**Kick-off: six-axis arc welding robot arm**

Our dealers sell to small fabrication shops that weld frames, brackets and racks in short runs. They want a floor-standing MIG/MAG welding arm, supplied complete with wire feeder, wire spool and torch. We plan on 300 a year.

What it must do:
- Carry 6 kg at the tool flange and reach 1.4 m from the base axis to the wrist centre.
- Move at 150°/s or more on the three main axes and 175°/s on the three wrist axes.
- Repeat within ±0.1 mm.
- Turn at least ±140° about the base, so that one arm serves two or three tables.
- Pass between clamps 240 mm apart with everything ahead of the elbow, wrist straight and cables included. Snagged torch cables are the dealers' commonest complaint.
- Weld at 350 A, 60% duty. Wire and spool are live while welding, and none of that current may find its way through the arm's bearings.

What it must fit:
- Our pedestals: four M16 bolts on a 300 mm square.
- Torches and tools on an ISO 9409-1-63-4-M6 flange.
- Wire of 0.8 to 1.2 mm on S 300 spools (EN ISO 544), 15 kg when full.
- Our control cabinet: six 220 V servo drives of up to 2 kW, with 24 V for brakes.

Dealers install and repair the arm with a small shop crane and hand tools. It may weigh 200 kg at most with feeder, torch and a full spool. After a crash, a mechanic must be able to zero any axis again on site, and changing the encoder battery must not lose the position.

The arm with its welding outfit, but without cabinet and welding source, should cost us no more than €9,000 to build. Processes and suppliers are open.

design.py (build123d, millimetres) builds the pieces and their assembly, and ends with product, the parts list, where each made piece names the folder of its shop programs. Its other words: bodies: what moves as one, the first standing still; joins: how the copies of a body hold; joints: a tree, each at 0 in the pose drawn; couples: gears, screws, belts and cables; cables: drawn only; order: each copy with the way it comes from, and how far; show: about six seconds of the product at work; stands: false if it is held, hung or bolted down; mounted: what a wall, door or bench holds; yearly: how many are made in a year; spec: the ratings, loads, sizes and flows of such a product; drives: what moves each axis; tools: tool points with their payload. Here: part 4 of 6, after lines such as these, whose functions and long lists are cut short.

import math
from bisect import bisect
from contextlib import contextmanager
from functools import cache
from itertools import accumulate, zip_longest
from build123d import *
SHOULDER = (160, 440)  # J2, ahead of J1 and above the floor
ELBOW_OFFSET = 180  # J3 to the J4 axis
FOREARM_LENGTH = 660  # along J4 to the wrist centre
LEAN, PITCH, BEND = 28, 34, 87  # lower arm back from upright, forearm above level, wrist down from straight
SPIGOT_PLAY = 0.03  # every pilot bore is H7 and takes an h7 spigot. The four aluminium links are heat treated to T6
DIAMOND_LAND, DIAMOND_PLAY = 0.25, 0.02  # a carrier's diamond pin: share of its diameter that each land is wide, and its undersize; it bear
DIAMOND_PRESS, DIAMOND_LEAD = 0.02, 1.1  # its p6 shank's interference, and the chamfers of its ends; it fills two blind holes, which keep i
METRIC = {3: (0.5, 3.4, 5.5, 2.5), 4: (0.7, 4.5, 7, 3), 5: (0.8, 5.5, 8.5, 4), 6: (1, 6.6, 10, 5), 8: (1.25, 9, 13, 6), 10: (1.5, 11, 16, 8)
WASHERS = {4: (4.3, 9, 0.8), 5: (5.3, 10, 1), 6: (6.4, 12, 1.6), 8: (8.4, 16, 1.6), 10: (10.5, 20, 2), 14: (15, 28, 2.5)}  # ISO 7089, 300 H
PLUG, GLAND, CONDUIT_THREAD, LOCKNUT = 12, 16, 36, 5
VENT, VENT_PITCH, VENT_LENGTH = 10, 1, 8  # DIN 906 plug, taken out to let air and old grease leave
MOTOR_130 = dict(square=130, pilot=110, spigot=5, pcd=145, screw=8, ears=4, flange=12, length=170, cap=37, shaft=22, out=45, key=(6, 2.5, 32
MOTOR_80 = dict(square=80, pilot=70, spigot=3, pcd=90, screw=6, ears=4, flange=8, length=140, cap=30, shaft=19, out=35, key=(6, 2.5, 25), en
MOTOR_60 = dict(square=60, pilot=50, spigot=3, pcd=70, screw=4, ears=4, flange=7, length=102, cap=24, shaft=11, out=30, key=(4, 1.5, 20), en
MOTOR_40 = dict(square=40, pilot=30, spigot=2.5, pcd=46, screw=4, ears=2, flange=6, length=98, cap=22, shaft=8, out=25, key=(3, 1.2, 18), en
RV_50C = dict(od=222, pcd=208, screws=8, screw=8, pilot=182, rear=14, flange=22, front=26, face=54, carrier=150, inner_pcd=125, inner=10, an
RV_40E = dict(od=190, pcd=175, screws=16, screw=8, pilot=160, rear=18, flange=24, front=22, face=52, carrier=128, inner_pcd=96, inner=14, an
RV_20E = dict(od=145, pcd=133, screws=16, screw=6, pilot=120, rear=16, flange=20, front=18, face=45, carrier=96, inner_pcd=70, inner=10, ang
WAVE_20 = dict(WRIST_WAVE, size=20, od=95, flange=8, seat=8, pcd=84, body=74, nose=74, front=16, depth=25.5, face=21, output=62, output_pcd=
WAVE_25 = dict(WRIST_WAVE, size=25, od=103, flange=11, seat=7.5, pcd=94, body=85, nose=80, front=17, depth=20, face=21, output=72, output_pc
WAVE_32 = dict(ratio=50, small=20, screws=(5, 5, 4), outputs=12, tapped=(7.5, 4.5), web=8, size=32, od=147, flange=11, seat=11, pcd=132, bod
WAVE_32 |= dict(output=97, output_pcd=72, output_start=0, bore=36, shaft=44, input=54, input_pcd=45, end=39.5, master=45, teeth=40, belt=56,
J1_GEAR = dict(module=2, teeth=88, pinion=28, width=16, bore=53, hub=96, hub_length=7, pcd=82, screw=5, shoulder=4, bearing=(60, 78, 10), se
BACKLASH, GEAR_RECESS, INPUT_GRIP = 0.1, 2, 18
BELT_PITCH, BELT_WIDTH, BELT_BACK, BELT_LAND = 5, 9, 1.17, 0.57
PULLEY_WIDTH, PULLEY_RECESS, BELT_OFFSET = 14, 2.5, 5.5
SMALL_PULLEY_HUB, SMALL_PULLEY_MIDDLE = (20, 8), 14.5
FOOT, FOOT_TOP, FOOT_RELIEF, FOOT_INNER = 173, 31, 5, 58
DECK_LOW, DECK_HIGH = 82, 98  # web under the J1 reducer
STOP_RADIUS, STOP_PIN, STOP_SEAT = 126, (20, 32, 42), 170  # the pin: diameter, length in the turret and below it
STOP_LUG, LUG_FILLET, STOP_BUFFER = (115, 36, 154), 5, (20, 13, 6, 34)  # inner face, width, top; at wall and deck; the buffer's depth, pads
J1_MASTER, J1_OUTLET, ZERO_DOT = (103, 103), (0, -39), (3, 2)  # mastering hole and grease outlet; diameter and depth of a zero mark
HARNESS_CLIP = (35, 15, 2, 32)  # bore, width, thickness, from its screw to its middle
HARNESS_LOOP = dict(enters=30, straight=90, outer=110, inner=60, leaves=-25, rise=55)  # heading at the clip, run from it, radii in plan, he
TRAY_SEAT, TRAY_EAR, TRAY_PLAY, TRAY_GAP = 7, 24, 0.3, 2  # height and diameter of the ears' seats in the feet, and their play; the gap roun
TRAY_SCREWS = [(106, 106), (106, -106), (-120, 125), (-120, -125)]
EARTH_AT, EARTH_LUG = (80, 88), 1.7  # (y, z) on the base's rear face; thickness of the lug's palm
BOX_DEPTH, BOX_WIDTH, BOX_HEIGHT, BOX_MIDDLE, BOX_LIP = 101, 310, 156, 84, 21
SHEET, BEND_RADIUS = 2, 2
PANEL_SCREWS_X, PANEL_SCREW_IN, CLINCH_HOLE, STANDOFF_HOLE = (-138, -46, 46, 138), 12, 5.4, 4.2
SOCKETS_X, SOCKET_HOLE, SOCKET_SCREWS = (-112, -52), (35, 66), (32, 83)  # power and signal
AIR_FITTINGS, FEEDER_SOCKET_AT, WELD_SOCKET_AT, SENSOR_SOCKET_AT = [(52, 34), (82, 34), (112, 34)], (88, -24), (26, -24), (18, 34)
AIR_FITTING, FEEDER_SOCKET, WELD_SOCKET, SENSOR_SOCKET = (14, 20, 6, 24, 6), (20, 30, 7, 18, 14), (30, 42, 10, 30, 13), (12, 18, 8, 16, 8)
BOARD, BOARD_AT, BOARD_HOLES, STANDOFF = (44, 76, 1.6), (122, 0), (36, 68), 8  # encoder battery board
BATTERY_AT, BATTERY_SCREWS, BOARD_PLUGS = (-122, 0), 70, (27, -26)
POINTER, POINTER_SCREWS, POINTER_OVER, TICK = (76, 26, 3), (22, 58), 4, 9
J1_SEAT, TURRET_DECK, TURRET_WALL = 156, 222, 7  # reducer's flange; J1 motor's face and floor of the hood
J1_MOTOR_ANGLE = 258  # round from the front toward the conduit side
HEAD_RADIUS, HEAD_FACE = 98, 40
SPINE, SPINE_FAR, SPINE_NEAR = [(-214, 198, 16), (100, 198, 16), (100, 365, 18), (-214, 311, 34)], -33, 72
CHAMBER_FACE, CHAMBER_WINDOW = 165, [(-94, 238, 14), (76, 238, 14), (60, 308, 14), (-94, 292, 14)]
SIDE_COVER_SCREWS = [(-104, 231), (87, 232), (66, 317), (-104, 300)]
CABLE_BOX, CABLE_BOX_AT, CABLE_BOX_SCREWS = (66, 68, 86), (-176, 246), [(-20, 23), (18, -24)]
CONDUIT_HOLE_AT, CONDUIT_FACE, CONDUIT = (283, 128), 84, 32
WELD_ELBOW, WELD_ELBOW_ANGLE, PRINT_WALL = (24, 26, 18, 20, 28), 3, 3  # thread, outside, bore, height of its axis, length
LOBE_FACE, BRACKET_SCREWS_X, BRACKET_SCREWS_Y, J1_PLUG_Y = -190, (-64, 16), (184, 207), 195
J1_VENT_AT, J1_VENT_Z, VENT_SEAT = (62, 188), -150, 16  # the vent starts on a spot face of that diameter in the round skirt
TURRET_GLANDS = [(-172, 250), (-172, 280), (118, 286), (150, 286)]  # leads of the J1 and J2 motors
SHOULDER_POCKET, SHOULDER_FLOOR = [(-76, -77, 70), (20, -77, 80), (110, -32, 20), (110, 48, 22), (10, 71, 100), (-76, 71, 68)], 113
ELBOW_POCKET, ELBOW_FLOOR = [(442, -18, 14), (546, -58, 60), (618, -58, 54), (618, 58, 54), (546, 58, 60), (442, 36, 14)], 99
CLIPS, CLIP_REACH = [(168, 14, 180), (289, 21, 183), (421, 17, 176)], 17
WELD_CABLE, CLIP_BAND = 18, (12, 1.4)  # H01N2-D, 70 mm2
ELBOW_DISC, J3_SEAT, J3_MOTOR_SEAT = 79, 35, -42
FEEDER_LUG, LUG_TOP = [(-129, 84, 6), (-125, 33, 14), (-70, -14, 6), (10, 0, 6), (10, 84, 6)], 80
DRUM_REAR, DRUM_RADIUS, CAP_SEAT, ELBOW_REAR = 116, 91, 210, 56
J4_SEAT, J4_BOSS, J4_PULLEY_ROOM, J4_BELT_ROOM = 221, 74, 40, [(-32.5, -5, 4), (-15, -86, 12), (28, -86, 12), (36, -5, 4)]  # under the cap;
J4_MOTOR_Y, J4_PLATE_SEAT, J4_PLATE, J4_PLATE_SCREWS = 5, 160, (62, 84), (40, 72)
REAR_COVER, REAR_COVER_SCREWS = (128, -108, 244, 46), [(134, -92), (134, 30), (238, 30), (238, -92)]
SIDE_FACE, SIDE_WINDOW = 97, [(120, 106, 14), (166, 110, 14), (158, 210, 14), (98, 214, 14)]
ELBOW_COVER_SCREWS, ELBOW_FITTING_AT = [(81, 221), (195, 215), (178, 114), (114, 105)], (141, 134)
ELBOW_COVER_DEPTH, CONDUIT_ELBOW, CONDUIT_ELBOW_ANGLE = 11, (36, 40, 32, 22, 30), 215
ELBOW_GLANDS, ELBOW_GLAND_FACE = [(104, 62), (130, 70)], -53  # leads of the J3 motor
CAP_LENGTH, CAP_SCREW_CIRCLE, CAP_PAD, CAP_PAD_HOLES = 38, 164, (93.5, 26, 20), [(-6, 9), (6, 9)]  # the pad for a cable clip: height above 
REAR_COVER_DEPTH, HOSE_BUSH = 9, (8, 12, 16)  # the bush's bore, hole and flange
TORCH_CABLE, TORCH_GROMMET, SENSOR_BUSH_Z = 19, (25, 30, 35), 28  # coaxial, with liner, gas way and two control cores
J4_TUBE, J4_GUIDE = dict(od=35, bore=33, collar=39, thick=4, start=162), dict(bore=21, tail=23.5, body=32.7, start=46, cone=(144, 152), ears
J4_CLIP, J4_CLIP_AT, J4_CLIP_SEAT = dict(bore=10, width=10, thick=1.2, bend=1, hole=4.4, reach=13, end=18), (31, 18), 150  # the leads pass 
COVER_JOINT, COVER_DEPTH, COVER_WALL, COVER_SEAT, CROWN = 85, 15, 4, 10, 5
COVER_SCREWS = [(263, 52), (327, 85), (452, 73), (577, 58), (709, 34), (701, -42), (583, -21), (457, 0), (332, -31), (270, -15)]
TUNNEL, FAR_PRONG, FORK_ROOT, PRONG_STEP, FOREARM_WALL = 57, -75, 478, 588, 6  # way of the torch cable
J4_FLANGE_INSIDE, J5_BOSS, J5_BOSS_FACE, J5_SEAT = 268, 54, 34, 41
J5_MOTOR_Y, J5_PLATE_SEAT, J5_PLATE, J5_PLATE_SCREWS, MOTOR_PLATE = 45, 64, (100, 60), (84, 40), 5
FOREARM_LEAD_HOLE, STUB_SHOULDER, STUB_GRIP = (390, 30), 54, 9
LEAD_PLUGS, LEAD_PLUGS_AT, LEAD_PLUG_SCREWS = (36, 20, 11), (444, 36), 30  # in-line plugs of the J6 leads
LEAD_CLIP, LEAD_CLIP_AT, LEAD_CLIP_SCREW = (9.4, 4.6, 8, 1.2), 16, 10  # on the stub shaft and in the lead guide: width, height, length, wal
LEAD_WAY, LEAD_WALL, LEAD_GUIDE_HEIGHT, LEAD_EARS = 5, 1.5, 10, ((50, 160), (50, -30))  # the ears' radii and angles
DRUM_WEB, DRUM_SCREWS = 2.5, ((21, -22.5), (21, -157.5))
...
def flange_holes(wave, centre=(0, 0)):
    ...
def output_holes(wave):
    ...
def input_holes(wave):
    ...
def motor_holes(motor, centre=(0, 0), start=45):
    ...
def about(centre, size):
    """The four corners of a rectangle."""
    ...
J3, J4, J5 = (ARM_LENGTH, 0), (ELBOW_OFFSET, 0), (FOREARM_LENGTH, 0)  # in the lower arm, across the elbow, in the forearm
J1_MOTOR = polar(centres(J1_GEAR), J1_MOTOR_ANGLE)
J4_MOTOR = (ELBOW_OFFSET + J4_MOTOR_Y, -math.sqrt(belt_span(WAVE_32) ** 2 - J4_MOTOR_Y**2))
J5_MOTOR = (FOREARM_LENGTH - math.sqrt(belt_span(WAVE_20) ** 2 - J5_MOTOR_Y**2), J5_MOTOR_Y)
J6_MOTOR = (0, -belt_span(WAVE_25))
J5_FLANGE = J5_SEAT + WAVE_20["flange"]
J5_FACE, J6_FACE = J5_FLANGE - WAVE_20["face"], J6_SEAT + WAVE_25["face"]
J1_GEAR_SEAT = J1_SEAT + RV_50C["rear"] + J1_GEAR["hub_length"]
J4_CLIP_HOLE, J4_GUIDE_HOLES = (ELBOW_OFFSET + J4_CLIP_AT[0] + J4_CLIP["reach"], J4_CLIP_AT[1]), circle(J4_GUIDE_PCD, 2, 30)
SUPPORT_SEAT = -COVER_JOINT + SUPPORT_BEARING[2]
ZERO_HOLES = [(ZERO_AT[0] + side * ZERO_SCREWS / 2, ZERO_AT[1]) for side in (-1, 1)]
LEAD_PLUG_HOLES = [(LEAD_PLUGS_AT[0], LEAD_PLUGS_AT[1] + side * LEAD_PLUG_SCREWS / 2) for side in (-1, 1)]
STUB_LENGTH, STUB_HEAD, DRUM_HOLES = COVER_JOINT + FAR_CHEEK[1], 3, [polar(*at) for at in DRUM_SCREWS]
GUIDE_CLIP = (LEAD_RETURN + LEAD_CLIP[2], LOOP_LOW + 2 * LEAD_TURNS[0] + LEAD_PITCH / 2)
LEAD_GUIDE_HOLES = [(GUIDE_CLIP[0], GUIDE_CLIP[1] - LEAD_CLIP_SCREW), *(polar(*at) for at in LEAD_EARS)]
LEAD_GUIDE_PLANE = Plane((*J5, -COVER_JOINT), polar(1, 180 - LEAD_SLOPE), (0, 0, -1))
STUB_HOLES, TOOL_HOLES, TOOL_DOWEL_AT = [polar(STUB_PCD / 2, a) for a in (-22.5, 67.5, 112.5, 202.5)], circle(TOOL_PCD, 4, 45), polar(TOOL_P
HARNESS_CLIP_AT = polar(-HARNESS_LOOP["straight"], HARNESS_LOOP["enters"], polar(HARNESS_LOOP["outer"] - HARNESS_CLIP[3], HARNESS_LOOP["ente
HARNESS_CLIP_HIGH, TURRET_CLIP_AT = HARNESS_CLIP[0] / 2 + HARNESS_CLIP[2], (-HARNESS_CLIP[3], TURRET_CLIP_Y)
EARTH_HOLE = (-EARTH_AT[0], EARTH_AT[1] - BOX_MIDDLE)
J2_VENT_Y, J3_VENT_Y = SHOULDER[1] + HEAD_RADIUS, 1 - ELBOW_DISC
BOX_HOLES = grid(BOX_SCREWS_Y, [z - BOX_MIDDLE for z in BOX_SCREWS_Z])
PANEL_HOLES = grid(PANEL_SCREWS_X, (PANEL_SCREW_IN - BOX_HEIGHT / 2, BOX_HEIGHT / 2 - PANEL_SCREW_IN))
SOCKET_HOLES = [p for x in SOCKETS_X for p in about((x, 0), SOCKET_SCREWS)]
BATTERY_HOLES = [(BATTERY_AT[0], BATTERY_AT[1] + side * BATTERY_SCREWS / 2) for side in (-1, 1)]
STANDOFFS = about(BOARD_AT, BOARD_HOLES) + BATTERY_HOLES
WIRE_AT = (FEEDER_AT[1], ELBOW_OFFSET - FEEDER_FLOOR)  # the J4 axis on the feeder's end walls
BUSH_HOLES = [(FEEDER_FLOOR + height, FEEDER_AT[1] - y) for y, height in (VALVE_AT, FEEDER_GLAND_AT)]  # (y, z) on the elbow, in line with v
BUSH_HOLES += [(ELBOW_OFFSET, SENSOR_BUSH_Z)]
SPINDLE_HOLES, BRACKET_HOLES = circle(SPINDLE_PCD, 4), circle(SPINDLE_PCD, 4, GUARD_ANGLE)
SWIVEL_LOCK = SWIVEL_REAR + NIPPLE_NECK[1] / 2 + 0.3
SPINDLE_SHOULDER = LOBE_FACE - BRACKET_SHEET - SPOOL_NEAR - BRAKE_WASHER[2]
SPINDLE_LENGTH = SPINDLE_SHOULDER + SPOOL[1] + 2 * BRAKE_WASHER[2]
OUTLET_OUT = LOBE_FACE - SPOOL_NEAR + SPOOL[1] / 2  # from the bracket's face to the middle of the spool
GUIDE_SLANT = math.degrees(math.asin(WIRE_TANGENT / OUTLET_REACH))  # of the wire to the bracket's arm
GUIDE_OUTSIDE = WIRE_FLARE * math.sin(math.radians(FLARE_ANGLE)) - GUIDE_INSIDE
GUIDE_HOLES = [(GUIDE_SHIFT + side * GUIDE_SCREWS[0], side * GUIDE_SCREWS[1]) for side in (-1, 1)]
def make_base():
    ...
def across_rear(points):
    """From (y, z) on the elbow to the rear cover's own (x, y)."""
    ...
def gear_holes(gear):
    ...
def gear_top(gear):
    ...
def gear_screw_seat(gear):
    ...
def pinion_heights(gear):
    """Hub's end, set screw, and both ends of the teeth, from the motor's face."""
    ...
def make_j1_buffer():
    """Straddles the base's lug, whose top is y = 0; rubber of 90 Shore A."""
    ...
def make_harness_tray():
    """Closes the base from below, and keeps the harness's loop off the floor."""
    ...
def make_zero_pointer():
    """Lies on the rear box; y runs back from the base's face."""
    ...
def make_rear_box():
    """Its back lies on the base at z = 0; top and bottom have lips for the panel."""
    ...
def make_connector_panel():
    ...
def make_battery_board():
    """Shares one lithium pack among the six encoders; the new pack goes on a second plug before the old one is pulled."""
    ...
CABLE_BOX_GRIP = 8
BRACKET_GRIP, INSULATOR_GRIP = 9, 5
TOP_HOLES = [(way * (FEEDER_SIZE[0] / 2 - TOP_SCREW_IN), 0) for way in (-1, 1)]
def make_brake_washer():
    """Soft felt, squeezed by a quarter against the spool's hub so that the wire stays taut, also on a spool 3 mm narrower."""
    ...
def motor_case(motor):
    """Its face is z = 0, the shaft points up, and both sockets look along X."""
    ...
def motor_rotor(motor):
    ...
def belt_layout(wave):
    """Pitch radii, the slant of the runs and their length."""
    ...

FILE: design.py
# ---------------------------------------------------------------- standard parts
@cache
def screw(standard, d, length):
    _, _, head, key = METRIC[d]
    shank = [(0, -length), (0.4 * d, -length), (d / 2, 0.1 * d - length), (d / 2, 0)]
    top, key, profile = {"ISO4762": (d, key, [(head / 2, 0), (head / 2, 0.9 * d), (head / 2 - 0.1 * d, d)]), "ISO7380": (0.55 * d, 0.62 * d, [(0.95 * d, 0), (0.95 * d, 0.08 * d), (0.75 * d, 0.36 * d), (0.4 * d, 0.55 * d)]), "ISO4026": (0, d / 2, [])}[standard]
    with BuildPart() as part:
        spun([*shank, *profile, (0, top)])
        hexagon(key, top - 0.45 * d, top, Mode.SUBTRACT)
    return part.part


@cache
def ring(bore, outside, low, high):
    """A washer, sleeve or standoff."""
    with BuildPart() as part:
        spun([(bore / 2, low), (outside / 2, low), (outside / 2, high), (bore / 2, high)])
    return part.part


@cache
def make_clinch_nut():
    with BuildPart() as nut:
        spun([(2, -0.9), (CLINCH_HOLE / 2, -0.9), (CLINCH_HOLE / 2, 0), (3.95, 0), (3.95, 2), (2, 2)])
    return nut.part


@cache
def make_dome_nut():
    with BuildPart() as nut:
        hexagon(13, 0, 6.4)
        add(turned([(0, 6), (6.15, 6), (6.15, 16, 6), (0, 16)]))
        rod(8, 0, 9.6, mode=Mode.SUBTRACT)
    return nut.part


@cache
def make_guide_nut():
    with BuildPart() as nut:
        hexagon(10, 0, 5.2)
        rod(6, 0, 5.2, mode=Mode.SUBTRACT)
    return nut.part


@cache
def cable_bush(size, wall):
    """Pressed into a wall whose face is z = 0."""
    bore, hole, flange = (d / 2 for d in size)
    with BuildPart() as bush:
        spun([(bore + 1, -1.5), (flange, -1.5), (flange, 0), (hole + 0.1, 0), (hole + 0.1, wall - 1), (hole - 0.3, wall), (bore, wall), (bore, -0.5)])
    return bush.part


def washer(d):
    return ring(*WASHERS[d][:2], 0, WASHERS[d][2])


def dowel(d, length):
    with BuildPart() as pin:
        rod(d, 0, length)
        chamfer(pin.edges().filter_by(GeomType.CIRCLE), d / 10)
    return pin.part


def diamond_dowel(d, length):
    """Its lower half is relieved to two lands on Y, so that it only clocks; the round half is pressed in with X toward the pilot's centre."""
    land, half, tip = DIAMOND_LAND * d / 2, length / 2, DIAMOND_LEAD
    head, shank = (d - DIAMOND_PLAY) / 2, (d + DIAMOND_PRESS) / 2
    edge = math.sqrt(head**2 - land**2)
    with BuildPart() as pin:
        spun([(0, 0), (head - tip / 2, 0), (head, tip), (head, half), (shank, half), (shank, length - tip), (shank - tip, length), (0, length)])
        with BuildSketch() as reliefs, PolarLocations(0, 2):
            Polygon((land, d), (land, edge), (land + edge * math.tan(math.radians(30)), 0), (land, -edge), (land, -d), (d, -d), (d, d), align=None)
        extrude(reliefs.sketch, amount=half, mode=Mode.SUBTRACT)
    return pin.part


@cache
def lock_nut(d):
    with BuildPart() as nut:
        hexagon(d + 6, 0, LOCKNUT)
        rod(d, 0, LOCKNUT, mode=Mode.SUBTRACT)
    return nut.part


@cache
def make_grease_plug():
    with BuildPart() as plug:
        spun([(0, -12), (PLUG / 2 - 1, -12), (PLUG / 2, -11), (PLUG / 2, 0), (8.5, 0), (8.5, 2.5), (8, 3), (0, 3)])
        hexagon(6, -4, 3, Mode.SUBTRACT)
    return plug.part

@cache
def make_vent_plug():
    with BuildPart() as plug:
        spun([(0, -VENT_LENGTH), (VENT / 2 - 0.6, -VENT_LENGTH), (VENT / 2, 0.6 - VENT_LENGTH), (VENT / 2, -0.6), (VENT / 2 - 0.6, 0), (0, 0)])
        hexagon(5, -4, 0, Mode.SUBTRACT)
    return plug.part


def make_grease_outlet():
    """A straight push-in fitting for 6 mm tube."""
    with BuildPart() as fitting:
        hexagon(14, 0, 7)
        spun([(2.5, -8), (VENT / 2, -8), (VENT / 2, 0), (6, 0), (6, 18), (3, 18), (3, 4), (2.5, 4)])
        rod(5, 0, 7, mode=Mode.SUBTRACT)
        rod(6, 4, 7, mode=Mode.SUBTRACT)
    return fitting.part


def make_blanking_plug():
    with BuildPart() as plug:
        spun([(0, -9), (AIR_FITTING[4] / 2, -9), (AIR_FITTING[4] / 2, 0), (6, 0), (6, 3), (5, 4), (0, 4)])
    return plug.part


@cache
def make_lead_clip():
    """Holds two leads, which run along Y, flat on z = 0."""
    width, high, length, wall = LEAD_CLIP
    with BuildPart() as clip:
        block(-width / 2 - wall, -length / 2, 0, width / 2 + wall, length / 2, high + wall)
        block(0, -length / 2, 0, LEAD_CLIP_SCREW + 3.5, length / 2, 2)
        block(-width / 2, -length / 2, 0, width / 2, length / 2, high, Mode.SUBTRACT)
        rod(METRIC[3][1], 0, 2, (LEAD_CLIP_SCREW, 0), mode=Mode.SUBTRACT)
    return clip.part


def make_lead_plugs():
    """Two keyed in-line plugs, mated, in their holder; the leads run along X."""
    length, width, high = LEAD_PLUGS
    with BuildPart() as plugs:
        add(prism("+Z", box_outline(-length / 2, -width / 2, length / 2, width / 2, 2), 0, high))
        block(-length / 2, -0.5, high - 2, length / 2, 0.5, high, Mode.SUBTRACT)
        block(-0.5, -width / 2, high - 2, 0.5, width / 2, high, Mode.SUBTRACT)
        with BuildSketch():
            SlotCenterToCenter(LEAD_PLUG_SCREWS, 8, 90)
            holes(METRIC[3][1], [(0, y - LEAD_PLUGS_AT[1]) for _, y in LEAD_PLUG_HOLES])
        extrude(amount=2)
    return plugs.part


def make_earth_lug():
    """Its wire leaves along X."""
    with BuildPart() as lug:
        rod(10, 0, EARTH_LUG)
        block(0, -2.75, 0, 11, 2.75, EARTH_LUG)
        rod(5.5, 10, 18, (0, 2.8), "+X")
        rod(3.8, 11, 18, (0, 2.8), "+X", Mode.SUBTRACT)
        rod(6.4, 0, EARTH_LUG, mode=Mode.SUBTRACT)
    return lug.part


@cache
def make_gland():
    with BuildPart() as gland:
        hexagon(19, 0, 3.5)
        spun([(0, -8), (GLAND / 2, -8), (GLAND / 2, 0), (7.6, 0), (7.6, 5.5), (10.6, 5.5), (10.6, 19), (9.6, 22.5), (7.6, 25), (0, 25)])
        rod(10, -8, 25, mode=Mode.SUBTRACT)
    return gland.part


def make_conduit_gland():
    with BuildPart() as gland:
        spun([(14, -12), (CONDUIT_THREAD / 2, -12), (CONDUIT_THREAD / 2, 0), (20, 0), (20, 12), (18.5, 14), (CONDUIT / 2, 14), (CONDUIT / 2, 2), (14, 2)])
    return gland.part


def elbow_fitting(size, wall):
    """A right-angle fitting that stands on a wall at z = 0 and leaves along X."""
    thread, outside, bore, high, length = size
    with BuildPart() as fitting:
        with BuildSketch(mode=Mode.PRIVATE) as pipe:
            Circle(outside / 2)
            Circle(bore / 2, mode=Mode.SUBTRACT)
        revolve(pipe.sketch, Axis((high, 0, 0), (0, 1, 0)), 90)
        add(along_x(high, 0, high) * ring(bore, outside + 1, 0, length - high))
        add(ring(bore, thread, -wall - LOCKNUT, 0))
    return fitting.part


@cache
def p_clip(bore, width, t, reach):
    """Its screw is at the origin, and the cable runs along X above y = reach."""
    with BuildPart() as clip:
        with BuildSketch(Plane.YZ):
            with Locations((reach, bore / 2 + t)):
                Circle(bore / 2 + t)
            with Locations((-6, 0)):
                Rectangle(reach + 6, 2 * t, align=Align.MIN)
            holes(bore, [(reach, bore / 2 + t)])
        extrude(amount=width / 2, both=True)
        rod(5.3, 0, 2 * t, mode=Mode.SUBTRACT)
    return clip.part


def make_j4_lead_clip():
    """Its lower leg lies on z = 0, and the leads run along Y above the origin."""
    t, width, end = J4_CLIP["thick"], J4_CLIP["width"], J4_CLIP["end"]
    loop, bend, upper = (J4_CLIP["bore"] + t) / 2, J4_CLIP["bend"] + t / 2, 1.5 * t + 0.2
    fall = math.degrees(math.asin((loop + t / 2 - upper - bend) / (loop + bend)))
    knee = polar(loop + bend, fall)[0]
    with BuildPart() as clip:
        with BuildLine(Plane.XZ) as path:
            Line((end, t / 2), (0, t / 2))
            CenterArc((0, loop + t / 2), loop, -90, -270 - fall)
            CenterArc((knee, upper + bend), bend, 180 - fall, 90 + fall)
            Line((knee, upper), (end, upper))
        with BuildSketch(Plane((end, 0, t / 2), (0, 1, 0), (-1, 0, 0))):
            Rectangle(width, t)
        sweep(path=path.line)
        rod(J4_CLIP["hole"], 0, 3 * t, (J4_CLIP["reach"], 0), mode=Mode.SUBTRACT)
        fillet(clip.edges().filter_by(Axis.Z).group_by(Axis.X)[-1], 0.4 * width)
    return clip.part


def cable_tie(bore, width, t):
    """Closed round Z, with its head on Y."""
    with BuildPart() as tie:
        add(ring(bore, bore + 2 * t, -width / 2, width / 2))
        block(-3.2, bore / 2 + 0.5, -3.1, 3.2, bore / 2 + 4.6, 3.1)
    return tie.part


# ---------------------------------------------------------------- sockets and battery
@cache
def round_socket(size):
    thread, flange, high, deep, bore = size
    with BuildPart() as socket:
        spun([(0, -deep), (thread / 2, -deep), (thread / 2, 0), (flange / 2, 0), (flange / 2, 2.5), (flange / 2 - 2, 3), (flange / 2 - 2, high), (bore / 2, high), (bore / 2, -4), (0, -4)])
    return socket.part


def harness_socket(pins):
    """Size 10 B bulkhead housing: 35 x 66 cut-out, screws at 32 x 83. Power has pins and signals have sleeves; their coding pins stand on opposite diagonals."""
    width, height = SOCKET_HOLE
    with BuildPart() as socket:
        add(prism("+Z", box_outline(-21.5, -46.5, 21.5, 46.5, 4), 0, 5))
        add(prism("+Z", box_outline(1 - width / 2, 1 - height / 2, width / 2 - 1, height / 2 - 1, 3), -16, 0))
        add(prism("+Z", box_outline(-20, -35, 20, 35, 5), 5, 16))
        add(prism("+Z", box_outline(-16, -31, 16, 31, 2), 10, 16), mode=Mode.SUBTRACT)
        for side in (1, -1):  # locking levers
            add(prism("+Z", box_outline(-25, side * 27 - 5, 25, side * 27 + 5, 2), 6, 9.5))
        with Locations(*((x, y, 10) for x, y in grid((-9, -3, 3, 9), range(-22, 23, 9)))):
            if pins:
                Cylinder(0.8, 5, align=(Align.CENTER, Align.CENTER, Align.MIN))
            else:
                Hole(1.5, 6)
        for side in (1, -1):
            rod(3.5, 10, 16, (side * (12 if pins else -12), side * 27.5))
        for at in about((0, 0), SOCKET_SCREWS):
            rod(4, 0, 5, at, mode=Mode.SUBTRACT)
    return socket.part


def make_battery():
    with BuildPart() as battery:
        add(prism("+Z", box_outline(-16, -28, 16, 28, 3), 0, 18))
        with BuildSketch():
            SlotCenterToCenter(BATTERY_SCREWS, 9, 90)
            holes(METRIC[3][1], [(0, y - BATTERY_AT[1]) for _, y in BATTERY_HOLES])
        extrude(amount=2)
    return battery.part


# ---------------------------------------------------------------- welding outfit
def make_feed_drive():
    """Four-roll drive with its gear motor, pressure arms and knobs, on the feeder's floor."""
    y, z = WIRE_AT
    with BuildPart() as drive:
        add(prism("+Z", box_outline(-82, -49, 82, 25, 6), SHEET, SHEET + 8))
        add(prism("+Y", box_outline(-64, SHEET + 7, 64, z + 54, 6), y + 9, y + 30))
        rod(64, y + 30, 82, (0, z - 12), "+Y")
        for x in FEED_ROLLS:
            way = math.copysign(1, x)
            rod(10, y - 7, y + 9, (x, z - FEED_ROLL / 2 - 0.5), "+Y")
            rod(FEED_ROLL - 4, y - 5, y + 9, (x, z + FEED_ROLL / 2 - 1.5), "+Y")
            block(way * 53 - 8, y - 8, z - 10, way * 53 + 8, y + 9, z + 46)
            rod(20, z + 46, z + 84, (way * 53, y - 2))
            rod(6, way * 50, way * (FEEDER_SIZE[0] / 2 - 22), (y, z), "+X")
        rod(2, -FEEDER_SIZE[0] / 2, FEEDER_SIZE[0] / 2, (y, z), "+X", Mode.SUBTRACT)
        for at in DRIVE_SCREWS:
            rod(6, SHEET, SHEET + 8, at, mode=Mode.SUBTRACT)
    return drive.part


def make_gas_valve():
    """Its stem passes the wall, whose outer face is z = 0; the hose leaves behind it, and the coil lies along Y."""
    half, back = VALVE_BODY[0] / 2, -SHEET - VALVE_BODY[1]
    with BuildPart() as valve:
        add(prism("+Z", box_outline(-half, -half, half, half, 2), back, -SHEET))
        add(prism("+Y", box_outline(-half, back + 1, half, -SHEET - 1, 3), half, half + 36))
        rod(GAS_THREAD, -SHEET, VALVE_STEM)
        rod(10, back - 8, back)
        rod(6, 0, VALVE_STEM, mode=Mode.SUBTRACT)
        rod(6, back - 8, back - 2, mode=Mode.SUBTRACT)
    return valve.part


def make_torch_socket():
    """Takes the torch cable's power pin, with the stud for the welding cable along X and a set screw opposite; gas and wire pass into the pin."""
    pin, floor, boot, lap = POWER_PIN[0] / 2 + 0.02, SOCKET_LENGTH - POWER_PIN[1], CABLE_END / 2 + 0.5, SOCKET_LENGTH - BOOT_LAP
    with BuildPart() as socket:
        spun([(1, -20), (SOCKET_THREAD / 2, -20), (SOCKET_THREAD / 2, 0), (20, 0), (20, 12), (17, 14), (17, SOCKET_LENGTH - 2), (15, SOCKET_LENGTH), (boot + 0.5, SOCKET_LENGTH), (boot, SOCKET_LENGTH - 0.5), (boot, lap), (pin + 0.5, lap), (pin, lap - 0.5), (pin, floor), (1, floor)])
        rod(20, 12, 24, (0, SOCKET_LUG), "+X")
        rod(6, -17, 0, (0, SOCKET_LUG), "+X", Mode.SUBTRACT)
    return socket.part


def make_power_pin():
    """The torch cable's end at the feeder; the socket's mouth is z = 0, and the cable leaves upward."""
    d, length, body = POWER_PIN
    screw = SOCKET_LUG - SOCKET_LENGTH
    with BuildPart() as pin:
        spun([(2, -length), (d / 2 - 0.8, -length), (d / 2, 0.8 - length), (d / 2, body), (2, body)])
        block(-d, -d / 2, screw - 4, PIN_FLAT - d / 2, d / 2, screw + 4, Mode.SUBTRACT)
    return pin.part


def make_pin_boot():
    """Moulded on to the cable's sheath."""
    d, _, body = POWER_PIN
    with BuildPart() as boot:
        spun([(d / 2, -BOOT_LAP), (CABLE_END / 2 - 0.6, -BOOT_LAP), (CABLE_END / 2, 1 - BOOT_LAP), (CABLE_END / 2, body - 2), (TORCH_CABLE / 2, body), (d / 2, body)])
    return boot.part


def make_torch_coupling():
    """The torch cable's end at the torch, with its shoulder on z = 0 and the cable leaving upward."""
    (d, length, body), (neck, short) = TORCH_NIPPLE, NIPPLE_NECK
    with BuildPart() as end:
        spun([(2, -length), (d / 2 - 0.8, -length), (d / 2, 0.8 - length), (d / 2, -short), (neck / 2, -short), (neck / 2, 0), (CABLE_END / 2, 0), (CABLE_END / 2, body), (2, body)])
        spanner_flats(2, 10)
    return end.part


def spanner_flats(low, high):
    for side in (1, -1):
        block(side * CABLE_END / 2 - 1.5, -CABLE_END / 2, low, side * CABLE_END / 2 + 1.5, CABLE_END / 2, high, Mode.SUBTRACT)


def make_coupling_boot():
    """Slides forward over the coupling and the swivel's stem, once both are tight."""
    (bore, outside, tail), body, mouth = COUPLING_BOOT, TORCH_NIPPLE[2], SWIVEL_REAR + TOOL_RECESS - 0.5
    with BuildPart() as boot:
        spun([(bore / 2, mouth + 1), (CABLE_END / 2 + 0.5, mouth), (outside / 2, mouth), (outside / 2, body), (TORCH_CABLE / 2 + 1, body + tail), (TORCH_CABLE / 2, body + tail), (TORCH_CABLE / 2, body), (bore / 2, body)])
    return boot.part


def swivel_blank(play=0):
    (collar, low, high), stem = SWIVEL_COLLAR, CABLE_END / 2 + play
    return turned([(0, SWIVEL_REAR), (stem, SWIVEL_REAR), (stem, low - play), (collar / 2 + play, low - play), (collar / 2 + play, high + play), (stem, high + play), (stem, SWIVEL_FRONT + play), (0, SWIVEL_FRONT + play)])


def make_torch_swivel():
    with BuildPart() as stem:
        add(swivel_blank())
        spanner_flats(SWIVEL_REAR + 6, -TOOL_RECESS)
        rod(TORCH_NIPPLE[0], SWIVEL_REAR, SWIVEL_REAR + TORCH_NIPPLE[1] + 2, mode=Mode.SUBTRACT)
        rod(4, SWIVEL_REAR, SWIVEL_FRONT, mode=Mode.SUBTRACT)
        rod(4, 0, CABLE_END, (0, SWIVEL_LOCK), "+Y", Mode.SUBTRACT)
    return stem.part


def make_conduit_cuff():
    """Joins the wire conduit to the guide's stem, whose end is z = 0."""
    (outside, on_guide, on_conduit), stem = CUFF, WIRE_CONDUIT / 2 + 1
    with BuildPart() as cuff:
        spun([(stem, -on_guide), (outside / 2, -on_guide), (outside / 2, 0), (stem, on_conduit), (stem - 1, on_conduit), (stem - 1, 0), (stem - 0.1, 0), (stem - 0.1, 1 - on_guide)])
    return cuff.part


def nipple(thread, length, d):
    """A bulkhead fitting with a hexagon and a spigot of diameter d."""
    with BuildPart() as part:
        hexagon(thread + 5, 0, 7)
        spun([(0, -16), (thread / 2, -16), (thread / 2, 7), (thread / 2 + 1, 7), (thread / 2 + 1, length / 2), (d / 2, length / 2 + 2), (d / 2 + 0.6, length - 6), (d / 2 - 0.5, length), (0, length)])
        rod(5, -16, length, mode=Mode.SUBTRACT)
    return part.part


def make_spool():
    outside, width, bore = SPOOL
    with BuildPart() as spool:
        spun([(bore / 2, 0), (outside / 2, 0), (outside / 2, 4), (86, 4), (86, width - 4), (outside / 2, width - 4), (outside / 2, width), (bore / 2, width)])
        with BuildSketch():
            Circle(80)
            Circle(44, mode=Mode.SUBTRACT)
            with PolarLocations(62, 6):
                Rectangle(44, 14, mode=Mode.SUBTRACT)
        extrude(amount=width, mode=Mode.SUBTRACT)
    return spool.part


def make_wire_coil():
    return ring(*COIL, 4, SPOOL[1] - 4)


def make_spool_knob():
    with BuildPart() as knob:
        spun([(0, -30), (KNOB_THREAD / 2, -30), (KNOB_THREAD / 2, 0), (14, 0), (14, 14), (30, 18), (30, 28), (26, 32), (0, 32)])
        for at in circle(72, 5):
            rod(22, 14, 32, at, mode=Mode.SUBTRACT)
    return knob.part


TORCH_GRIP = 10
NECK_TURN = Pos(0, 0, NECK_BEND - TOOL_FACE) * Rot(NECK_ANGLE, 0, 0)


def make_torch_mount():
    """Collision mount and neck holder, on the tool flange at z = 0; it turns without end on the swivel."""
    r, spigot, body, end = MOUNT_RADIUS, (TOOL_PILOT - SPIGOT_PLAY) / 2, MOUNT_END - TOOL_FACE, NECK_START - TOOL_FACE
    with BuildPart() as mount:
        spun([(0, 1 - TOOL_RECESS), (spigot, 1 - TOOL_RECESS), (spigot, 0), (r, 0), (r, 22), (r - 1, 22), (r - 1, 24), (r, 24), (r, body - 4), (30, body + 10), (30, body + 24), (32, body + 25), (32, body + 32), (27, body + 34), (19, end - 22), (21, end - 20), (21, end - 4), (17, end), (0, end)])
        for low, high, out in ((body + 25, body + 32, 40), (body + 44, body + 52, 31)):  # the switch lead's clip and terminal
            block(-5, 15, low, 5, out, high)
        block(-0.75, -25, end - 20, 0.75, 0, end, Mode.SUBTRACT)  # the neck clamp's slit
        with machined("+Z") as front:
            front.drill("tool screw holes", METRIC[6][1], TORCH_GRIP, 0, TOOL_HOLES)
            front.counterbore("tool screw seats", 11, end - 22, TORCH_GRIP, TOOL_HOLES)
        rod(TOOL_DOWEL[0] + 0.05, 0, 6, TOOL_DOWEL_AT, mode=Mode.SUBTRACT)
        add(swivel_blank(0.05), mode=Mode.SUBTRACT)
        rod(18, end - 20, end, mode=Mode.SUBTRACT)
        rod(4, -TOOL_RECESS, end, mode=Mode.SUBTRACT)
    return mount.part


def make_torch_neck():
    start = NECK_START - TOOL_FACE - 20
    with BuildPart() as neck:
        with BuildLine():
            path = FilletPolyline((0, 0, start), NECK_TURN.position, (NECK_TURN * Pos(0, 0, NECK_LENGTH)).position, radius=90)
        with BuildSketch(Plane.XY.offset(start)):
            Circle(9)
            Circle(2, mode=Mode.SUBTRACT)
        sweep(path=path)
        add(NECK_TURN * ring(4, 14, NECK_LENGTH, NECK_LENGTH + 30))
    return neck.part


def make_gas_nozzle():
    with BuildPart() as nozzle:
        spun([(7, 0), (10, 0), (10, NOZZLE_LENGTH - 10), (8.5, NOZZLE_LENGTH), (7, NOZZLE_LENGTH)])
    return nozzle.part


def make_contact_tip():
    with BuildPart() as tip:
        spun([(0.7, 22), (2, 22), (2, 30), (5, 30), (5, 58), (4, 60), (4, NOZZLE_LENGTH - 6), (2.5, NOZZLE_LENGTH - 1), (0.7, NOZZLE_LENGTH - 1)])
    return tip.part


# ---------------------------------------------------------------- where the links stand
def on(frame, axis, at=(0, 0), height=0):
    """A place in a frame, looking along one of its axes."""
    return frame * facing(axis, at, height).location


def seats(frame, axis, points, height):
    return [on(frame, axis, at, height) for at in points]


def up(z):
    return Pos(0, 0, z)


def spin(angle):
    return Rot(0, 0, angle)


OVER = Rot(180, 0, 0)
BASE = Pos(0, 0, 0)
TURRET = Plane.XZ.location
ARM = TURRET * Pos(*SHOULDER) * spin(90 + LEAN)
ELBOW = ARM * Pos(*J3) * spin(PITCH - 90 - LEAN)
ARCH = ELBOW * Pos(0, ELBOW_OFFSET)
WRIST = ARCH * Pos(*J5) * spin(-BEND)
FLANGE = on(WRIST, "+X", height=J6_FACE)
TORCH = on(WRIST, "+X", height=TOOL_FACE)
NOZZLE = TORCH * NECK_TURN * up(NECK_LENGTH)
BOX = Plane((-FOOT, 0, BOX_MIDDLE), (0, -1, 0), (-1, 0, 0)).location
PANEL = BOX * up(BOX_DEPTH)
POINTER_SEAT = Pos(-FOOT, 0, BOX_MIDDLE + BOX_HEIGHT / 2) * spin(90)
JUNCTION = on(TURRET, "+Z", CABLE_BOX_AT, SPINE_NEAR)
WELD_OUTLET = JUNCTION * up(CABLE_BOX[2]) * spin(WELD_ELBOW_ANGLE)
CONDUIT_INLET = on(ELBOW, "+Z", ELBOW_FITTING_AT, SIDE_FACE + ELBOW_COVER_DEPTH) * spin(CONDUIT_ELBOW_ANGLE)
FEEDER = on(ELBOW, "+Y", FEEDER_AT, FEEDER_FLOOR)
TORCH_SOCKET = on(FEEDER, "+X", WIRE_AT, FEEDER_SIZE[0] / 2) * spin(-90)
HOLDER = on(TURRET, "+Z", SPOOL_AT, LOBE_FACE - BRACKET_SHEET)
SPINDLE = HOLDER * spin(GUARD_ANGLE) * OVER
REEL = SPINDLE * up(SPINDLE_SHOULDER + BRAKE_WASHER[2])
GUARD = HOLDER * up(-SPINDLE_LENGTH) * spin(GUARD_ANGLE)
GUIDE_SEAT = on(HOLDER * spin(OUTLET_ANGLE), "+X", (0, BRACKET_SHEET - OUTLET_OUT), OUTLET_REACH) * spin(90)
WIRE_OUTLET = GUIDE_SEAT * Rot(0, GUIDE_SLANT, 0) * up(GUIDE_OUTSIDE + GUIDE_TAIL)
WIRE_INLET = on(FEEDER, "-X", WIRE_AT, -FEEDER_SIZE[0] / 2)

# ---------------------------------------------------------------- where the drives stand
J1_UNIT, J2_UNIT, J3_UNIT, J4_UNIT = up(J1_SEAT) * OVER, on(TURRET, "+Z", SHOULDER, HEAD_FACE), ELBOW * up(J3_SEAT), on(ARCH, "+X", height=J4_SEAT)
J5_UNIT, J6_UNIT = on(ARCH, "-Z", J5, J5_FLANGE), on(WRIST, "+X", height=J6_SEAT)
J1_CASE = J1_UNIT * spin(J1_MOTOR_ANGLE)
J1_WHEEL = up(J1_GEAR_SEAT) * spin(-J1_MOTOR_ANGLE)
J4_MOUNT, J4_NOSE, J4_AXIS = on(ELBOW, "+X", J4_MOTOR, J4_PLATE_SEAT - MOTOR_PLATE), on(ARCH, "+X", height=CAP_SEAT), on(ARCH, "+X") * spin(90)
J5_MOUNT, J6_MOUNT = on(ARCH, "+Z", J5_MOTOR, J5_PLATE_SEAT), WRIST * Plane((J6_PLATE_SEAT - MOTOR_PLATE, 0, 0), (0, 1, 0), (1, 0, 0)).location
J1_SERVO, J2_SERVO = on(TURRET, "-Y", J1_MOTOR, TURRET_DECK) * spin(180), on(TURRET, "+Z", SHOULDER, -HEAD_FACE) * spin(-90)
J3_SERVO, J4_SERVO = ELBOW * up(J3_MOTOR_SEAT), J4_MOUNT * spin(90)
J5_SERVO, J6_SERVO = J5_MOUNT * spin(-90), J6_MOUNT * Pos(*J6_MOTOR) * spin(180)
J1_ROTOR = J1_WHEEL * Pos(centres(J1_GEAR), 0, TURRET_DECK - J1_GEAR_SEAT) * OVER * spin(180 + 180 / J1_GEAR["pinion"])
J4_LOOP = on(ARCH, "-X", height=J4_SEAT - WAVE_32["end"] - BELT_OFFSET) * spin(math.degrees(math.atan2(J4_MOTOR_Y, J4_MOTOR[1])))
J5_LOOP = on(ARCH, "+Z", J5, J5_FLANGE + WAVE_20["end"] + BELT_OFFSET) * spin(math.degrees(math.atan2(J5_MOTOR_Y, J5_MOTOR[0] - FOREARM_LENGTH)))
J6_LOOP = on(WRIST, "-X", height=J6_SEAT - WAVE_25["end"] - BELT_OFFSET) * spin(180)


def pulleys(loop, wave):
    """The large pulley's seat and the small pulley's middle, turned so that the belt's teeth lie in their grooves."""
    _, small, slant, run = belt_layout(wave)
    top = 90 - math.degrees(slant)
    return loop * up(-BELT_OFFSET) * spin(top + 180 / wave["teeth"]), loop * Pos(belt_span(wave), 0) * spin(top + math.degrees((run - BELT_PITCH / 2) / small))


(J4_WHEEL, J4_MIDDLE), (J5_WHEEL, J5_MIDDLE), (J6_WHEEL, J6_MIDDLE) = pulleys(J4_LOOP, WAVE_32), pulleys(J5_LOOP, WAVE_20), pulleys(J6_LOOP, WAVE_25)
J4_PULLEY, J5_PULLEY, J6_PULLEY = (middle * up(-SMALL_PULLEY_MIDDLE) for middle in (J4_MIDDLE * OVER, J5_MIDDLE, J6_MIDDLE * OVER))
J4_ROTOR = J4_MIDDLE * OVER * up(J4_PLATE_SEAT - MOTOR_PLATE - J4_SEAT + WAVE_32["end"] + BELT_OFFSET)
J5_ROTOR = J5_MIDDLE * up(J5_PLATE_SEAT - J5_FLANGE - WAVE_20["end"] - BELT_OFFSET)
J6_ROTOR = J6_MIDDLE * OVER * up(J6_PLATE_SEAT - MOTOR_PLATE - J6_SEAT + WAVE_25["end"] + BELT_OFFSET)
J1_JOURNAL = J1_WHEEL * up(gear_top(J1_GEAR) + J1_GEAR["shoulder"])
STUB, SUPPORT = on(WRIST, "-Z", height=FAR_CHEEK[1]), on(ARCH, "-Z", J5, SUPPORT_SEAT)
REAR_LID = on(ELBOW, "-X", height=ELBOW_REAR)
J2_CARRIER, J3_CARRIER = ARM * up(HEAD_FACE), ARM * Pos(*J3, J3_SEAT)
DRUM, LEAD_GUIDE, LEAD_PLUG_SEAT = STUB * up(STUB_LENGTH), ARCH * LEAD_GUIDE_PLANE.location, on(ARCH, "-Z", LEAD_PLUGS_AT, -TUNNEL - FOREARM_WALL)
LEAD_CLIP_SEATS = [DRUM * Pos(0, LEAD_CLIP_AT, STUB_HEAD), LEAD_GUIDE * Pos(*GUIDE_CLIP, LEAD_WALL) * spin(-90)]
TORCH_INLET = TORCH * up(SWIVEL_REAR) * OVER


def set_screw(frame, motor, height, length):
    """On top of the motor's key."""
    return [on(frame, "+X", (0, height), motor["shaft"] / 2 + motor["key"][1] + length)]


def carrier_dowel(carrier, rv):
    return carrier * Pos(*dowel_hole(rv), rv["face"] - rv["dowel"][1] / 2) * diamond_dowel(*rv["dowel"])


def behind(places, wall):
    return [at * up(-wall) * OVER for at in places]


def raised(places, by):
    return [at * up(by) for at in places]


CAP, BUTTON, GRUB = "ISO4762", "ISO7380", "ISO4026"
J5_PLATE_SEATS, J6_PLATE_SEATS = seats(J5_MOUNT, "+Z", about((0, 0), J5_PLATE_SCREWS), MOTOR_PLATE), seats(J6_MOUNT, "-Z", J6_PLATE_SCREWS, 0)
INSULATOR_SEATS, BOLT_SEATS = seats(FEEDER, "+Z", PLATE_SCREWS, INSULATOR_GRIP - PLATE_THICKNESS), seats(FEEDER, "-Z", FEEDER_BOLTS, -PLATE_THICKNESS)
CLIP_SEATS = [ARM * Pos(*at) for at in CLIPS]
HOOD_SEATS = [on(FEEDER, axis, (x, HOOD_SCREW_HEIGHT), way * FEEDER_SIZE[1] / 2) for axis, way in (("+Y", 1), ("-Y", -1)) for x in HOOD_SCREWS] + seats(FEEDER, "+Z", TOP_HOLES, FEEDER_SIZE[2])
HARNESS_SEATS = [on(BASE, "-Z", HARNESS_CLIP_AT, DECK_LOW) * spin(180 - HARNESS_LOOP["enters"]), on(TURRET, "+Z", TURRET_CLIP_AT, -HARNESS_CLIP_HIGH) * spin(-90)]
EARTH_SEAT = BOX * Pos(*EARTH_HOLE, SHEET) * spin(90)
STOP = on(TURRET, "-Y", (STOP_RADIUS, 0), STOP_SEAT + STOP_PIN[1])

BUFFER, BUFFER_SEAT = Plane((-STOP_RADIUS - STOP_BUFFER[0] / 2, 0, STOP_LUG[2]), (0, 1, 0), (1, 0, 0)).location, Pos(-STOP_RADIUS, 0, STOP_LUG[2] + STOP_BUFFER[2])
J2_SEATS, J3_SEATS = seats(ARM, "+Z", carrier_holes(RV_40E), SHOULDER_FLOOR - 3), seats(ARM, "+Z", carrier_holes(RV_20E, J3), ELBOW_FLOOR - 3)
J4_SEATS, J4_PLATE_SEATS = seats(J4_AXIS, "+Z", output_holes(WAVE_32), J4_FLANGE_INSIDE), seats(J4_MOUNT, "-Z", about((0, 0), J4_PLATE_SCREWS), 0)
GUIDE_WASHERS = seats(GUIDE_SEAT, "+Z", GUIDE_HOLES, GUIDE_FLANGE[2])
J4_CLIP_PLACE = on(ARCH, "-X", J4_CLIP_AT, J4_CLIP_SEAT) * spin(90)
J4_CLIP_LEG = J4_CLIP_PLACE * Pos(J4_CLIP["reach"], 0, 2 * J4_CLIP["thick"] + 0.2)
# name: standard, thread, length, body, seats. Cap screws are class 12.9; those of drives and motors go in with thread locker, as do the harness clips' screws.
# Screws that go into aluminium, or bear on it, are tightened as class 8.8 screws are; the carrier screws' hardened washers then press it with under 180 MPa.
SCREWS = {
    "Rear box screw": (CAP, 6, 16, "base", seats(BOX, "+Z", BOX_HOLES, SHEET)),
    "Earth screw": (CAP, 6, 12, "base", [EARTH_SEAT * up(EARTH_LUG)]),
    "Harness clip screw": (BUTTON, 5, 12, "base", raised(HARNESS_SEATS[:1], 2 * HARNESS_CLIP[2])),
    "Tray screw with thread lock": (BUTTON, 5, 10, "base", seats(BASE, "-Z", TRAY_SCREWS, TRAY_SEAT - SHEET)),
    "Board screw": (BUTTON, 3, 8, "base", seats(BOX, "+Z", STANDOFFS[:4], STANDOFF + BOARD[2])),
    "Battery screw": (BUTTON, 3, 8, "base", seats(BOX, "+Z", BATTERY_HOLES, STANDOFF + 2)),
    "Socket screw": (BUTTON, 4, 6, "base", seats(PANEL, "-Z", SOCKET_HOLES, 0)),
    "Panel screw": (BUTTON, 4, 8, "base", seats(PANEL, "+Z", PANEL_HOLES, SHEET)),
    "Pointer screw": (BUTTON, 4, 8, "base", seats(POINTER_SEAT, "+Z", [(0, y) for y in POINTER_SCREWS], POINTER[2])),
    "J1 carrier screw": (CAP, 10, 35, "base", seats(BASE, "-Z", carrier_holes(RV_50C), DECK_LOW + 2)),
    "J1 case screw": (CAP, 8, 35, "turret", seats(J1_CASE, "+Z", case_holes(RV_50C), RV_50C["flange"])),
    "J1 gear screw": (CAP, 5, 16, "J1 sleeve", seats(J1_WHEEL, "+Z", gear_holes(J1_GEAR), gear_screw_seat(J1_GEAR))),
    "J1 set screw": (GRUB, *J1_GEAR["set_screw"], "J1 rotor", set_screw(J1_ROTOR, MOTOR_130, pinion_heights(J1_GEAR)[1], J1_GEAR["set_screw"][1])),
    "J1 motor screw": (CAP, 8, 25, "turret", seats(J1_SERVO, "-Z", motor_holes(MOTOR_130), -MOTOR_130["flange"])),
    "Buffer screw": (BUTTON, 6, 16, "base", [BUFFER_SEAT * up(INSULATOR_WASHER[2])]),
    "Turret clip screw": (BUTTON, 5, 16, "turret", raised(HARNESS_SEATS[1:], 2 * HARNESS_CLIP[2])),
    "Turret cover screw": (BUTTON, 4, 10, "turret", seats(TURRET, "+Z", SIDE_COVER_SCREWS, CHAMBER_FACE + SHEET)),
    "Zero plate screw": (BUTTON, 4, 10, "turret", seats(TURRET, "+Z", ZERO_HOLES, CHAMBER_FACE + SHEET)),
    "Cable box screw": (CAP, 4, 16, "turret", seats(JUNCTION, "+Z", CABLE_BOX_SCREWS, CABLE_BOX_GRIP)),
    "Spool bracket screw": (CAP, 8, 20, "turret", seats(TURRET, "-Z", grid(BRACKET_SCREWS_X, BRACKET_SCREWS_Y), LOBE_FACE - BRACKET_SHEET)),
    "Spindle screw": (BUTTON, 6, 30, "turret", seats(HOLDER, "+Z", BRACKET_HOLES, BRACKET_SHEET)),
    "Wire guide screw": (BUTTON, 6, 25, "turret", raised(GUIDE_WASHERS, WASHERS[6][2])),
    "J2 case screw": (CAP, 8, 40, "turret", seats(J2_UNIT, "+Z", case_holes(RV_40E), RV_40E["flange"])),
    "J2 motor screw": (CAP, 8, 25, "turret", seats(J2_SERVO, "-Z", motor_holes(MOTOR_130), -MOTOR_130["flange"])),
    "J2 input screw": (CAP, 8, 35, "J2 rotor", [J2_SERVO * up(MOTOR_130["out"] + INPUT_GRIP)]),
    "J2 carrier screw": (CAP, 14, 45, "lower arm", raised(J2_SEATS, WASHERS[14][2])),
    "J3 carrier screw": (CAP, 10, 35, "lower arm", raised(J3_SEATS, WASHERS[10][2])),
    "Clip screw": (BUTTON, 5, 12, "lower arm", raised(CLIP_SEATS, 2 * CLIP_BAND[1])),
    "J3 case screw": (CAP, 6, 35, "elbow", seats(J3_UNIT, "+Z", case_holes(RV_20E), RV_20E["flange"])),
    "J3 motor screw": (CAP, 6, 20, "elbow", seats(J3_SERVO, "-Z", motor_holes(MOTOR_80), -MOTOR_80["flange"])),
    "J3 input screw": (CAP, 6, 30, "J3 rotor", [J3_SERVO * up(MOTOR_80["out"] + INPUT_GRIP)]),
    "J4 flange screw": (CAP, 5, 25, "elbow", seats(J4_UNIT, "+Z", flange_holes(WAVE_32), WAVE_32["seat"])),
    "J4 pulley screw": (CAP, 4, 12, "J4 input", seats(J4_WHEEL, "+Z", input_holes(WAVE_32), WAVE_32["web"])),
    "J4 set screw": (GRUB, 4, 4, "J4 rotor", set_screw(J4_PULLEY, MOTOR_60, SMALL_PULLEY_HUB[1] / 2, 4)),
    "J4 motor screw": (CAP, 4, 12, "elbow", seats(J4_SERVO, "-Z", motor_holes(MOTOR_60), -MOTOR_60["flange"])),
    "J4 plate screw": (CAP, 4, 16, "elbow", raised(J4_PLATE_SEATS, WASHERS[4][2])),
    "J4 clip screw": (BUTTON, 4, 12, "elbow", [J4_CLIP_LEG * up(WASHERS[4][2])]),
    "J4 cap screw": (CAP, 4, 25, "elbow", seats(J4_NOSE, "+Z", circle(CAP_SCREW_CIRCLE, 4, 45), 17)),
    "Elbow cover screw": (CAP, 5, 16, "elbow", seats(ELBOW, "+Z", ELBOW_COVER_SCREWS, SIDE_FACE + 5)),
    "Rear cover screw": (CAP, 4, 12, "elbow", seats(REAR_LID, "+Z", across_rear(REAR_COVER_SCREWS), 4)),
    "Lug screw": (CAP, 8, 25, "elbow", seats(ELBOW, "+Y", LUG_SCREWS, LUG_TOP + BRACKET_GRIP)),
    "Insulator screw": (BUTTON, 6, 16, "elbow", raised(INSULATOR_SEATS, INSULATOR_WASHER[2])),
    "Feeder bolt": (CAP, 8, 25, "elbow", seats(FEEDER, "+Z", FEEDER_BOLTS, SHEET)),
    "Drive screw": (BUTTON, 6, 10, "elbow", seats(FEEDER, "-Z", DRIVE_SCREWS, 0)),
    "Hood screw": (BUTTON, 4, 8, "elbow", HOOD_SEATS),
    "Pin set screw": (GRUB, 6, 6, "elbow", [on(TORCH_SOCKET, "-X", (0, SOCKET_LUG), PIN_FLAT - POWER_PIN[0] / 2 - 6)]),
    "J4 output screw": (CAP, 5, 30, "forearm", raised(J4_SEATS, WASHERS[5][2])),
    "J4 guide screw": (BUTTON, 4, 10, "forearm", seats(J4_AXIS, "+Z", J4_GUIDE_HOLES, J4_FLANGE_INSIDE + J4_GUIDE["ears"])),
    "J5 flange screw": (CAP, 3, 14, "forearm", seats(J5_UNIT, "-Z", flange_holes(WAVE_20), 0)),
    "J5 pulley screw": (CAP, 3, 12, "J5 input", seats(J5_WHEEL, "+Z", input_holes(WAVE_20), WAVE_20["web"])),
    "J5 set screw": (GRUB, 4, 4, "J5 rotor", set_screw(J5_PULLEY, MOTOR_60, SMALL_PULLEY_HUB[1] / 2, 4)),
    "J5 motor screw": (CAP, 4, 12, "forearm", seats(J5_SERVO, "-Z", motor_holes(MOTOR_60), -MOTOR_60["flange"])),
    "J5 plate screw": (CAP, 5, 16, "forearm", raised(J5_PLATE_SEATS, WASHERS[5][2])),
    "Belt cover screw": (CAP, 4, 20, "forearm", seats(ARCH, "+Z", COVER_SCREWS, COVER_JOINT + COVER_SEAT)),
    "Lead cover screw": (CAP, 4, 20, "forearm", seats(ARCH, "-Z", COVER_SCREWS, -COVER_JOINT - COVER_SEAT)),
    "Lead plug screw": (BUTTON, 3, 8, "forearm", seats(ARCH, "-Z", LEAD_PLUG_HOLES, -TUNNEL - FOREARM_WALL - 2)),
    "Lead guide screw": (BUTTON, 3, 10, "forearm", seats(LEAD_GUIDE, "+Z", LEAD_GUIDE_HOLES, LEAD_WALL + 2)),
    "Lead clip screw": (BUTTON, 3, 8, "wrist", [LEAD_CLIP_SEATS[0] * Pos(LEAD_CLIP_SCREW, 0, 2)]),
    "Lead drum screw": (BUTTON, 3, 8, "wrist", seats(DRUM, "+Z", DRUM_HOLES, STUB_HEAD + DRUM_WEB)),
    "J5 output screw": (CAP, 4, 16, "wrist", seats(WRIST, "-Z", output_holes(WAVE_20), J5_FACE - WAVE_20["grip"])),
    "Stub shaft screw": (CAP, 4, 16, "wrist", seats(WRIST, "-Z", STUB_HOLES, FAR_CHEEK[1] - STUB_GRIP)),
    "J6 flange screw": (CAP, 3, 16, "wrist", seats(J6_UNIT, "+Z", flange_holes(WAVE_25), WAVE_25["seat"])),
    "J6 pulley screw": (CAP, 3, 12, "J6 input", seats(J6_WHEEL, "+Z", input_holes(WAVE_25), WAVE_25["web"])),
    "J6 set screw": (GRUB, 4, 4, "J6 rotor", set_screw(J6_PULLEY, MOTOR_40, SMALL_PULLEY_HUB[1] / 2, 4)),
    "J6 motor screw": (CAP, 4, 10, "wrist", seats(J6_SERVO, "-Z", motor_holes(MOTOR_40), -MOTOR_40["flange"])),
    "J6 plate screw": (CAP, 4, 16, "wrist", raised(J6_PLATE_SEATS, WASHERS[4][2])),
    "Motor cover screw": (CAP, 3, 16, "wrist", seats(J6_MOUNT, "-Z", J6_COVER_SCREWS, -COVER_EAR)),
    "J6 output screw": (CAP, 4, 16, "flange", seats(FLANGE, "+Z", output_holes(WAVE_25), WAVE_25["grip"])),
    "Torch screw": (CAP, 6, 20, "flange", seats(TORCH, "+Z", TOOL_HOLES, TORCH_GRIP)),
    "Coupling set screw": (GRUB, 4, 4, "swivel", [on(TORCH, "+Y", (0, SWIVEL_LOCK), NIPPLE_NECK[0] / 2 + 4)]),
}
PORTS = [on(TURRET, "-Z", (J1_MOTOR[0], J1_PLUG_Y), LOBE_FACE), ARM * up(SHOULDER_FLOOR - 3), ARM * Pos(*J3, ELBOW_FLOOR - 3)]
GLANDS = seats(TURRET, "-Z", TURRET_GLANDS[:2], SPINE_FAR) + seats(TURRET, "-Z", TURRET_GLANDS[2:], -49) + seats(ELBOW, "-Z", ELBOW_GLANDS, ELBOW_GLAND_FACE)
(POWER, SIGNAL), AIR_SEATS = seats(PANEL, "+Z", [(x, 0) for x in SOCKETS_X], SHEET), seats(PANEL, "+Z", AIR_FITTINGS, SHEET)
WELD_SEAT, SENSOR_SEAT = (on(PANEL, "+Z", at, SHEET) for at in (WELD_SOCKET_AT, SENSOR_SOCKET_AT))
FEEDER_SOCKETS = [on(PANEL, "+Z", FEEDER_SOCKET_AT, SHEET), on(FEEDER, "-X", CONTROL_AT, -FEEDER_SIZE[0] / 2)]
AIR_INLET, AIR_OUTLET = on(FEEDER, "-X", AIR_AT, -FEEDER_SIZE[0] / 2), on(FEEDER, "+X", AIR_AT, FEEDER_SIZE[0] / 2)
VALVE, FEEDER_GLAND = seats(FEEDER, "+X", (VALVE_AT, FEEDER_GLAND_AT), FEEDER_SIZE[0] / 2)
*BUSH_SEATS, GROMMET_SEAT = seats(REAR_LID, "-Z", across_rear([*BUSH_HOLES, J4]), REAR_COVER_DEPTH)
GUIDE_NUTS, GREASE_OUTLET = seats(GUIDE_SEAT, "-Z", GUIDE_HOLES, -BRACKET_SHEET), on(BASE, "-Z", J1_OUTLET, DECK_LOW)
VENTS = [on(TURRET, "-Z", J1_VENT_AT, J1_VENT_Z), on(TURRET, "+Y", (SHOULDER[0], 0), J2_VENT_Y), on(ELBOW, "-Y", (0, 0), J3_VENT_Y)]
BOX_NUTS = seats(BOX, "-Z", PANEL_HOLES, BOX_DEPTH - SHEET) + seats(BOX, "-Y", [(0, z) for z in POINTER_SCREWS], BOX_HEIGHT / 2 - SHEET)
LOCK_NUTS = {
    12: [*behind([SENSOR_SEAT, AIR_INLET, AIR_OUTLET], SHEET), VALVE],
    14: behind(AIR_SEATS, SHEET),
    16: behind([WIRE_INLET, FEEDER_GLAND], SHEET),
    20: behind(FEEDER_SOCKETS, SHEET),
    24: behind([WELD_OUTLET], PRINT_WALL),
    30: behind([WELD_SEAT, TORCH_SOCKET], SHEET),
    36: behind([CONDUIT_INLET], COVER_WALL),
}


def screws(name):
    *size, _, places = SCREWS[name]
    return [at * screw(*size) for at in places]


if __name__ == "__main__":
    large_case, large_rotor, small_case, small_rotor = motor_case(MOTOR_130), motor_rotor(MOTOR_130), motor_case(MOTOR_60), motor_rotor(MOTOR_60)
    brake_washer = make_brake_washer()
    assembly = Compound(children=[
        BASE * make_base(),  # Base-1
        BOX * make_rear_box(),  # Rear box-1
        PANEL * make_connector_panel(),  # Connector panel-1
        POINTER_SEAT * make_zero_pointer(),  # Zero pointer-1
        BOX * Pos(*BOARD_AT, STANDOFF) * make_battery_board(),  # Battery board-1
        BOX * Pos(*BATTERY_AT, STANDOFF) * make_battery(),  # Battery-1
        *[BOX * Pos(*at) * ring(3, STANDOFF_HOLE, 0, STANDOFF) for at in STANDOFFS],  # Standoff
        *[at * make_clinch_nut() for at in BOX_NUTS],  # Box nut
        POWER * harness_socket(True),  # Power socket-1
        SIGNAL * harness_socket(False),  # Signal socket-1
        WELD_SEAT * round_socket(WELD_SOCKET),  # Welding socket-1
        SENSOR_SEAT * round_socket(SENSOR_SOCKET),  # Sensor socket-1
        *[at * round_socket(FEEDER_SOCKET) for at in FEEDER_SOCKETS],  # Feeder socket
        *[at * round_socket(AIR_FITTING) for at in AIR_SEATS],  # Gas fitting
        AIR_SEATS[2] * up(AIR_FITTING[2]) * make_blanking_plug(),  # Blanking plug-1
        GREASE_OUTLET * make_grease_outlet(),  # Grease outlet-1
        BUFFER * make_j1_buffer(),  # J1 buffer-1
        BUFFER_SEAT * ring(*INSULATOR_WASHER[:2], 0, INSULATOR_WASHER[2]),  # Buffer washer-1
        EARTH_SEAT * make_earth_lug(),  # Earth lug-1
        *[at * p_clip(*HARNESS_CLIP) for at in HARNESS_SEATS],  # Harness clip
        up(TRAY_SEAT - SHEET) * make_harness_tray(),  # Harness tray-1
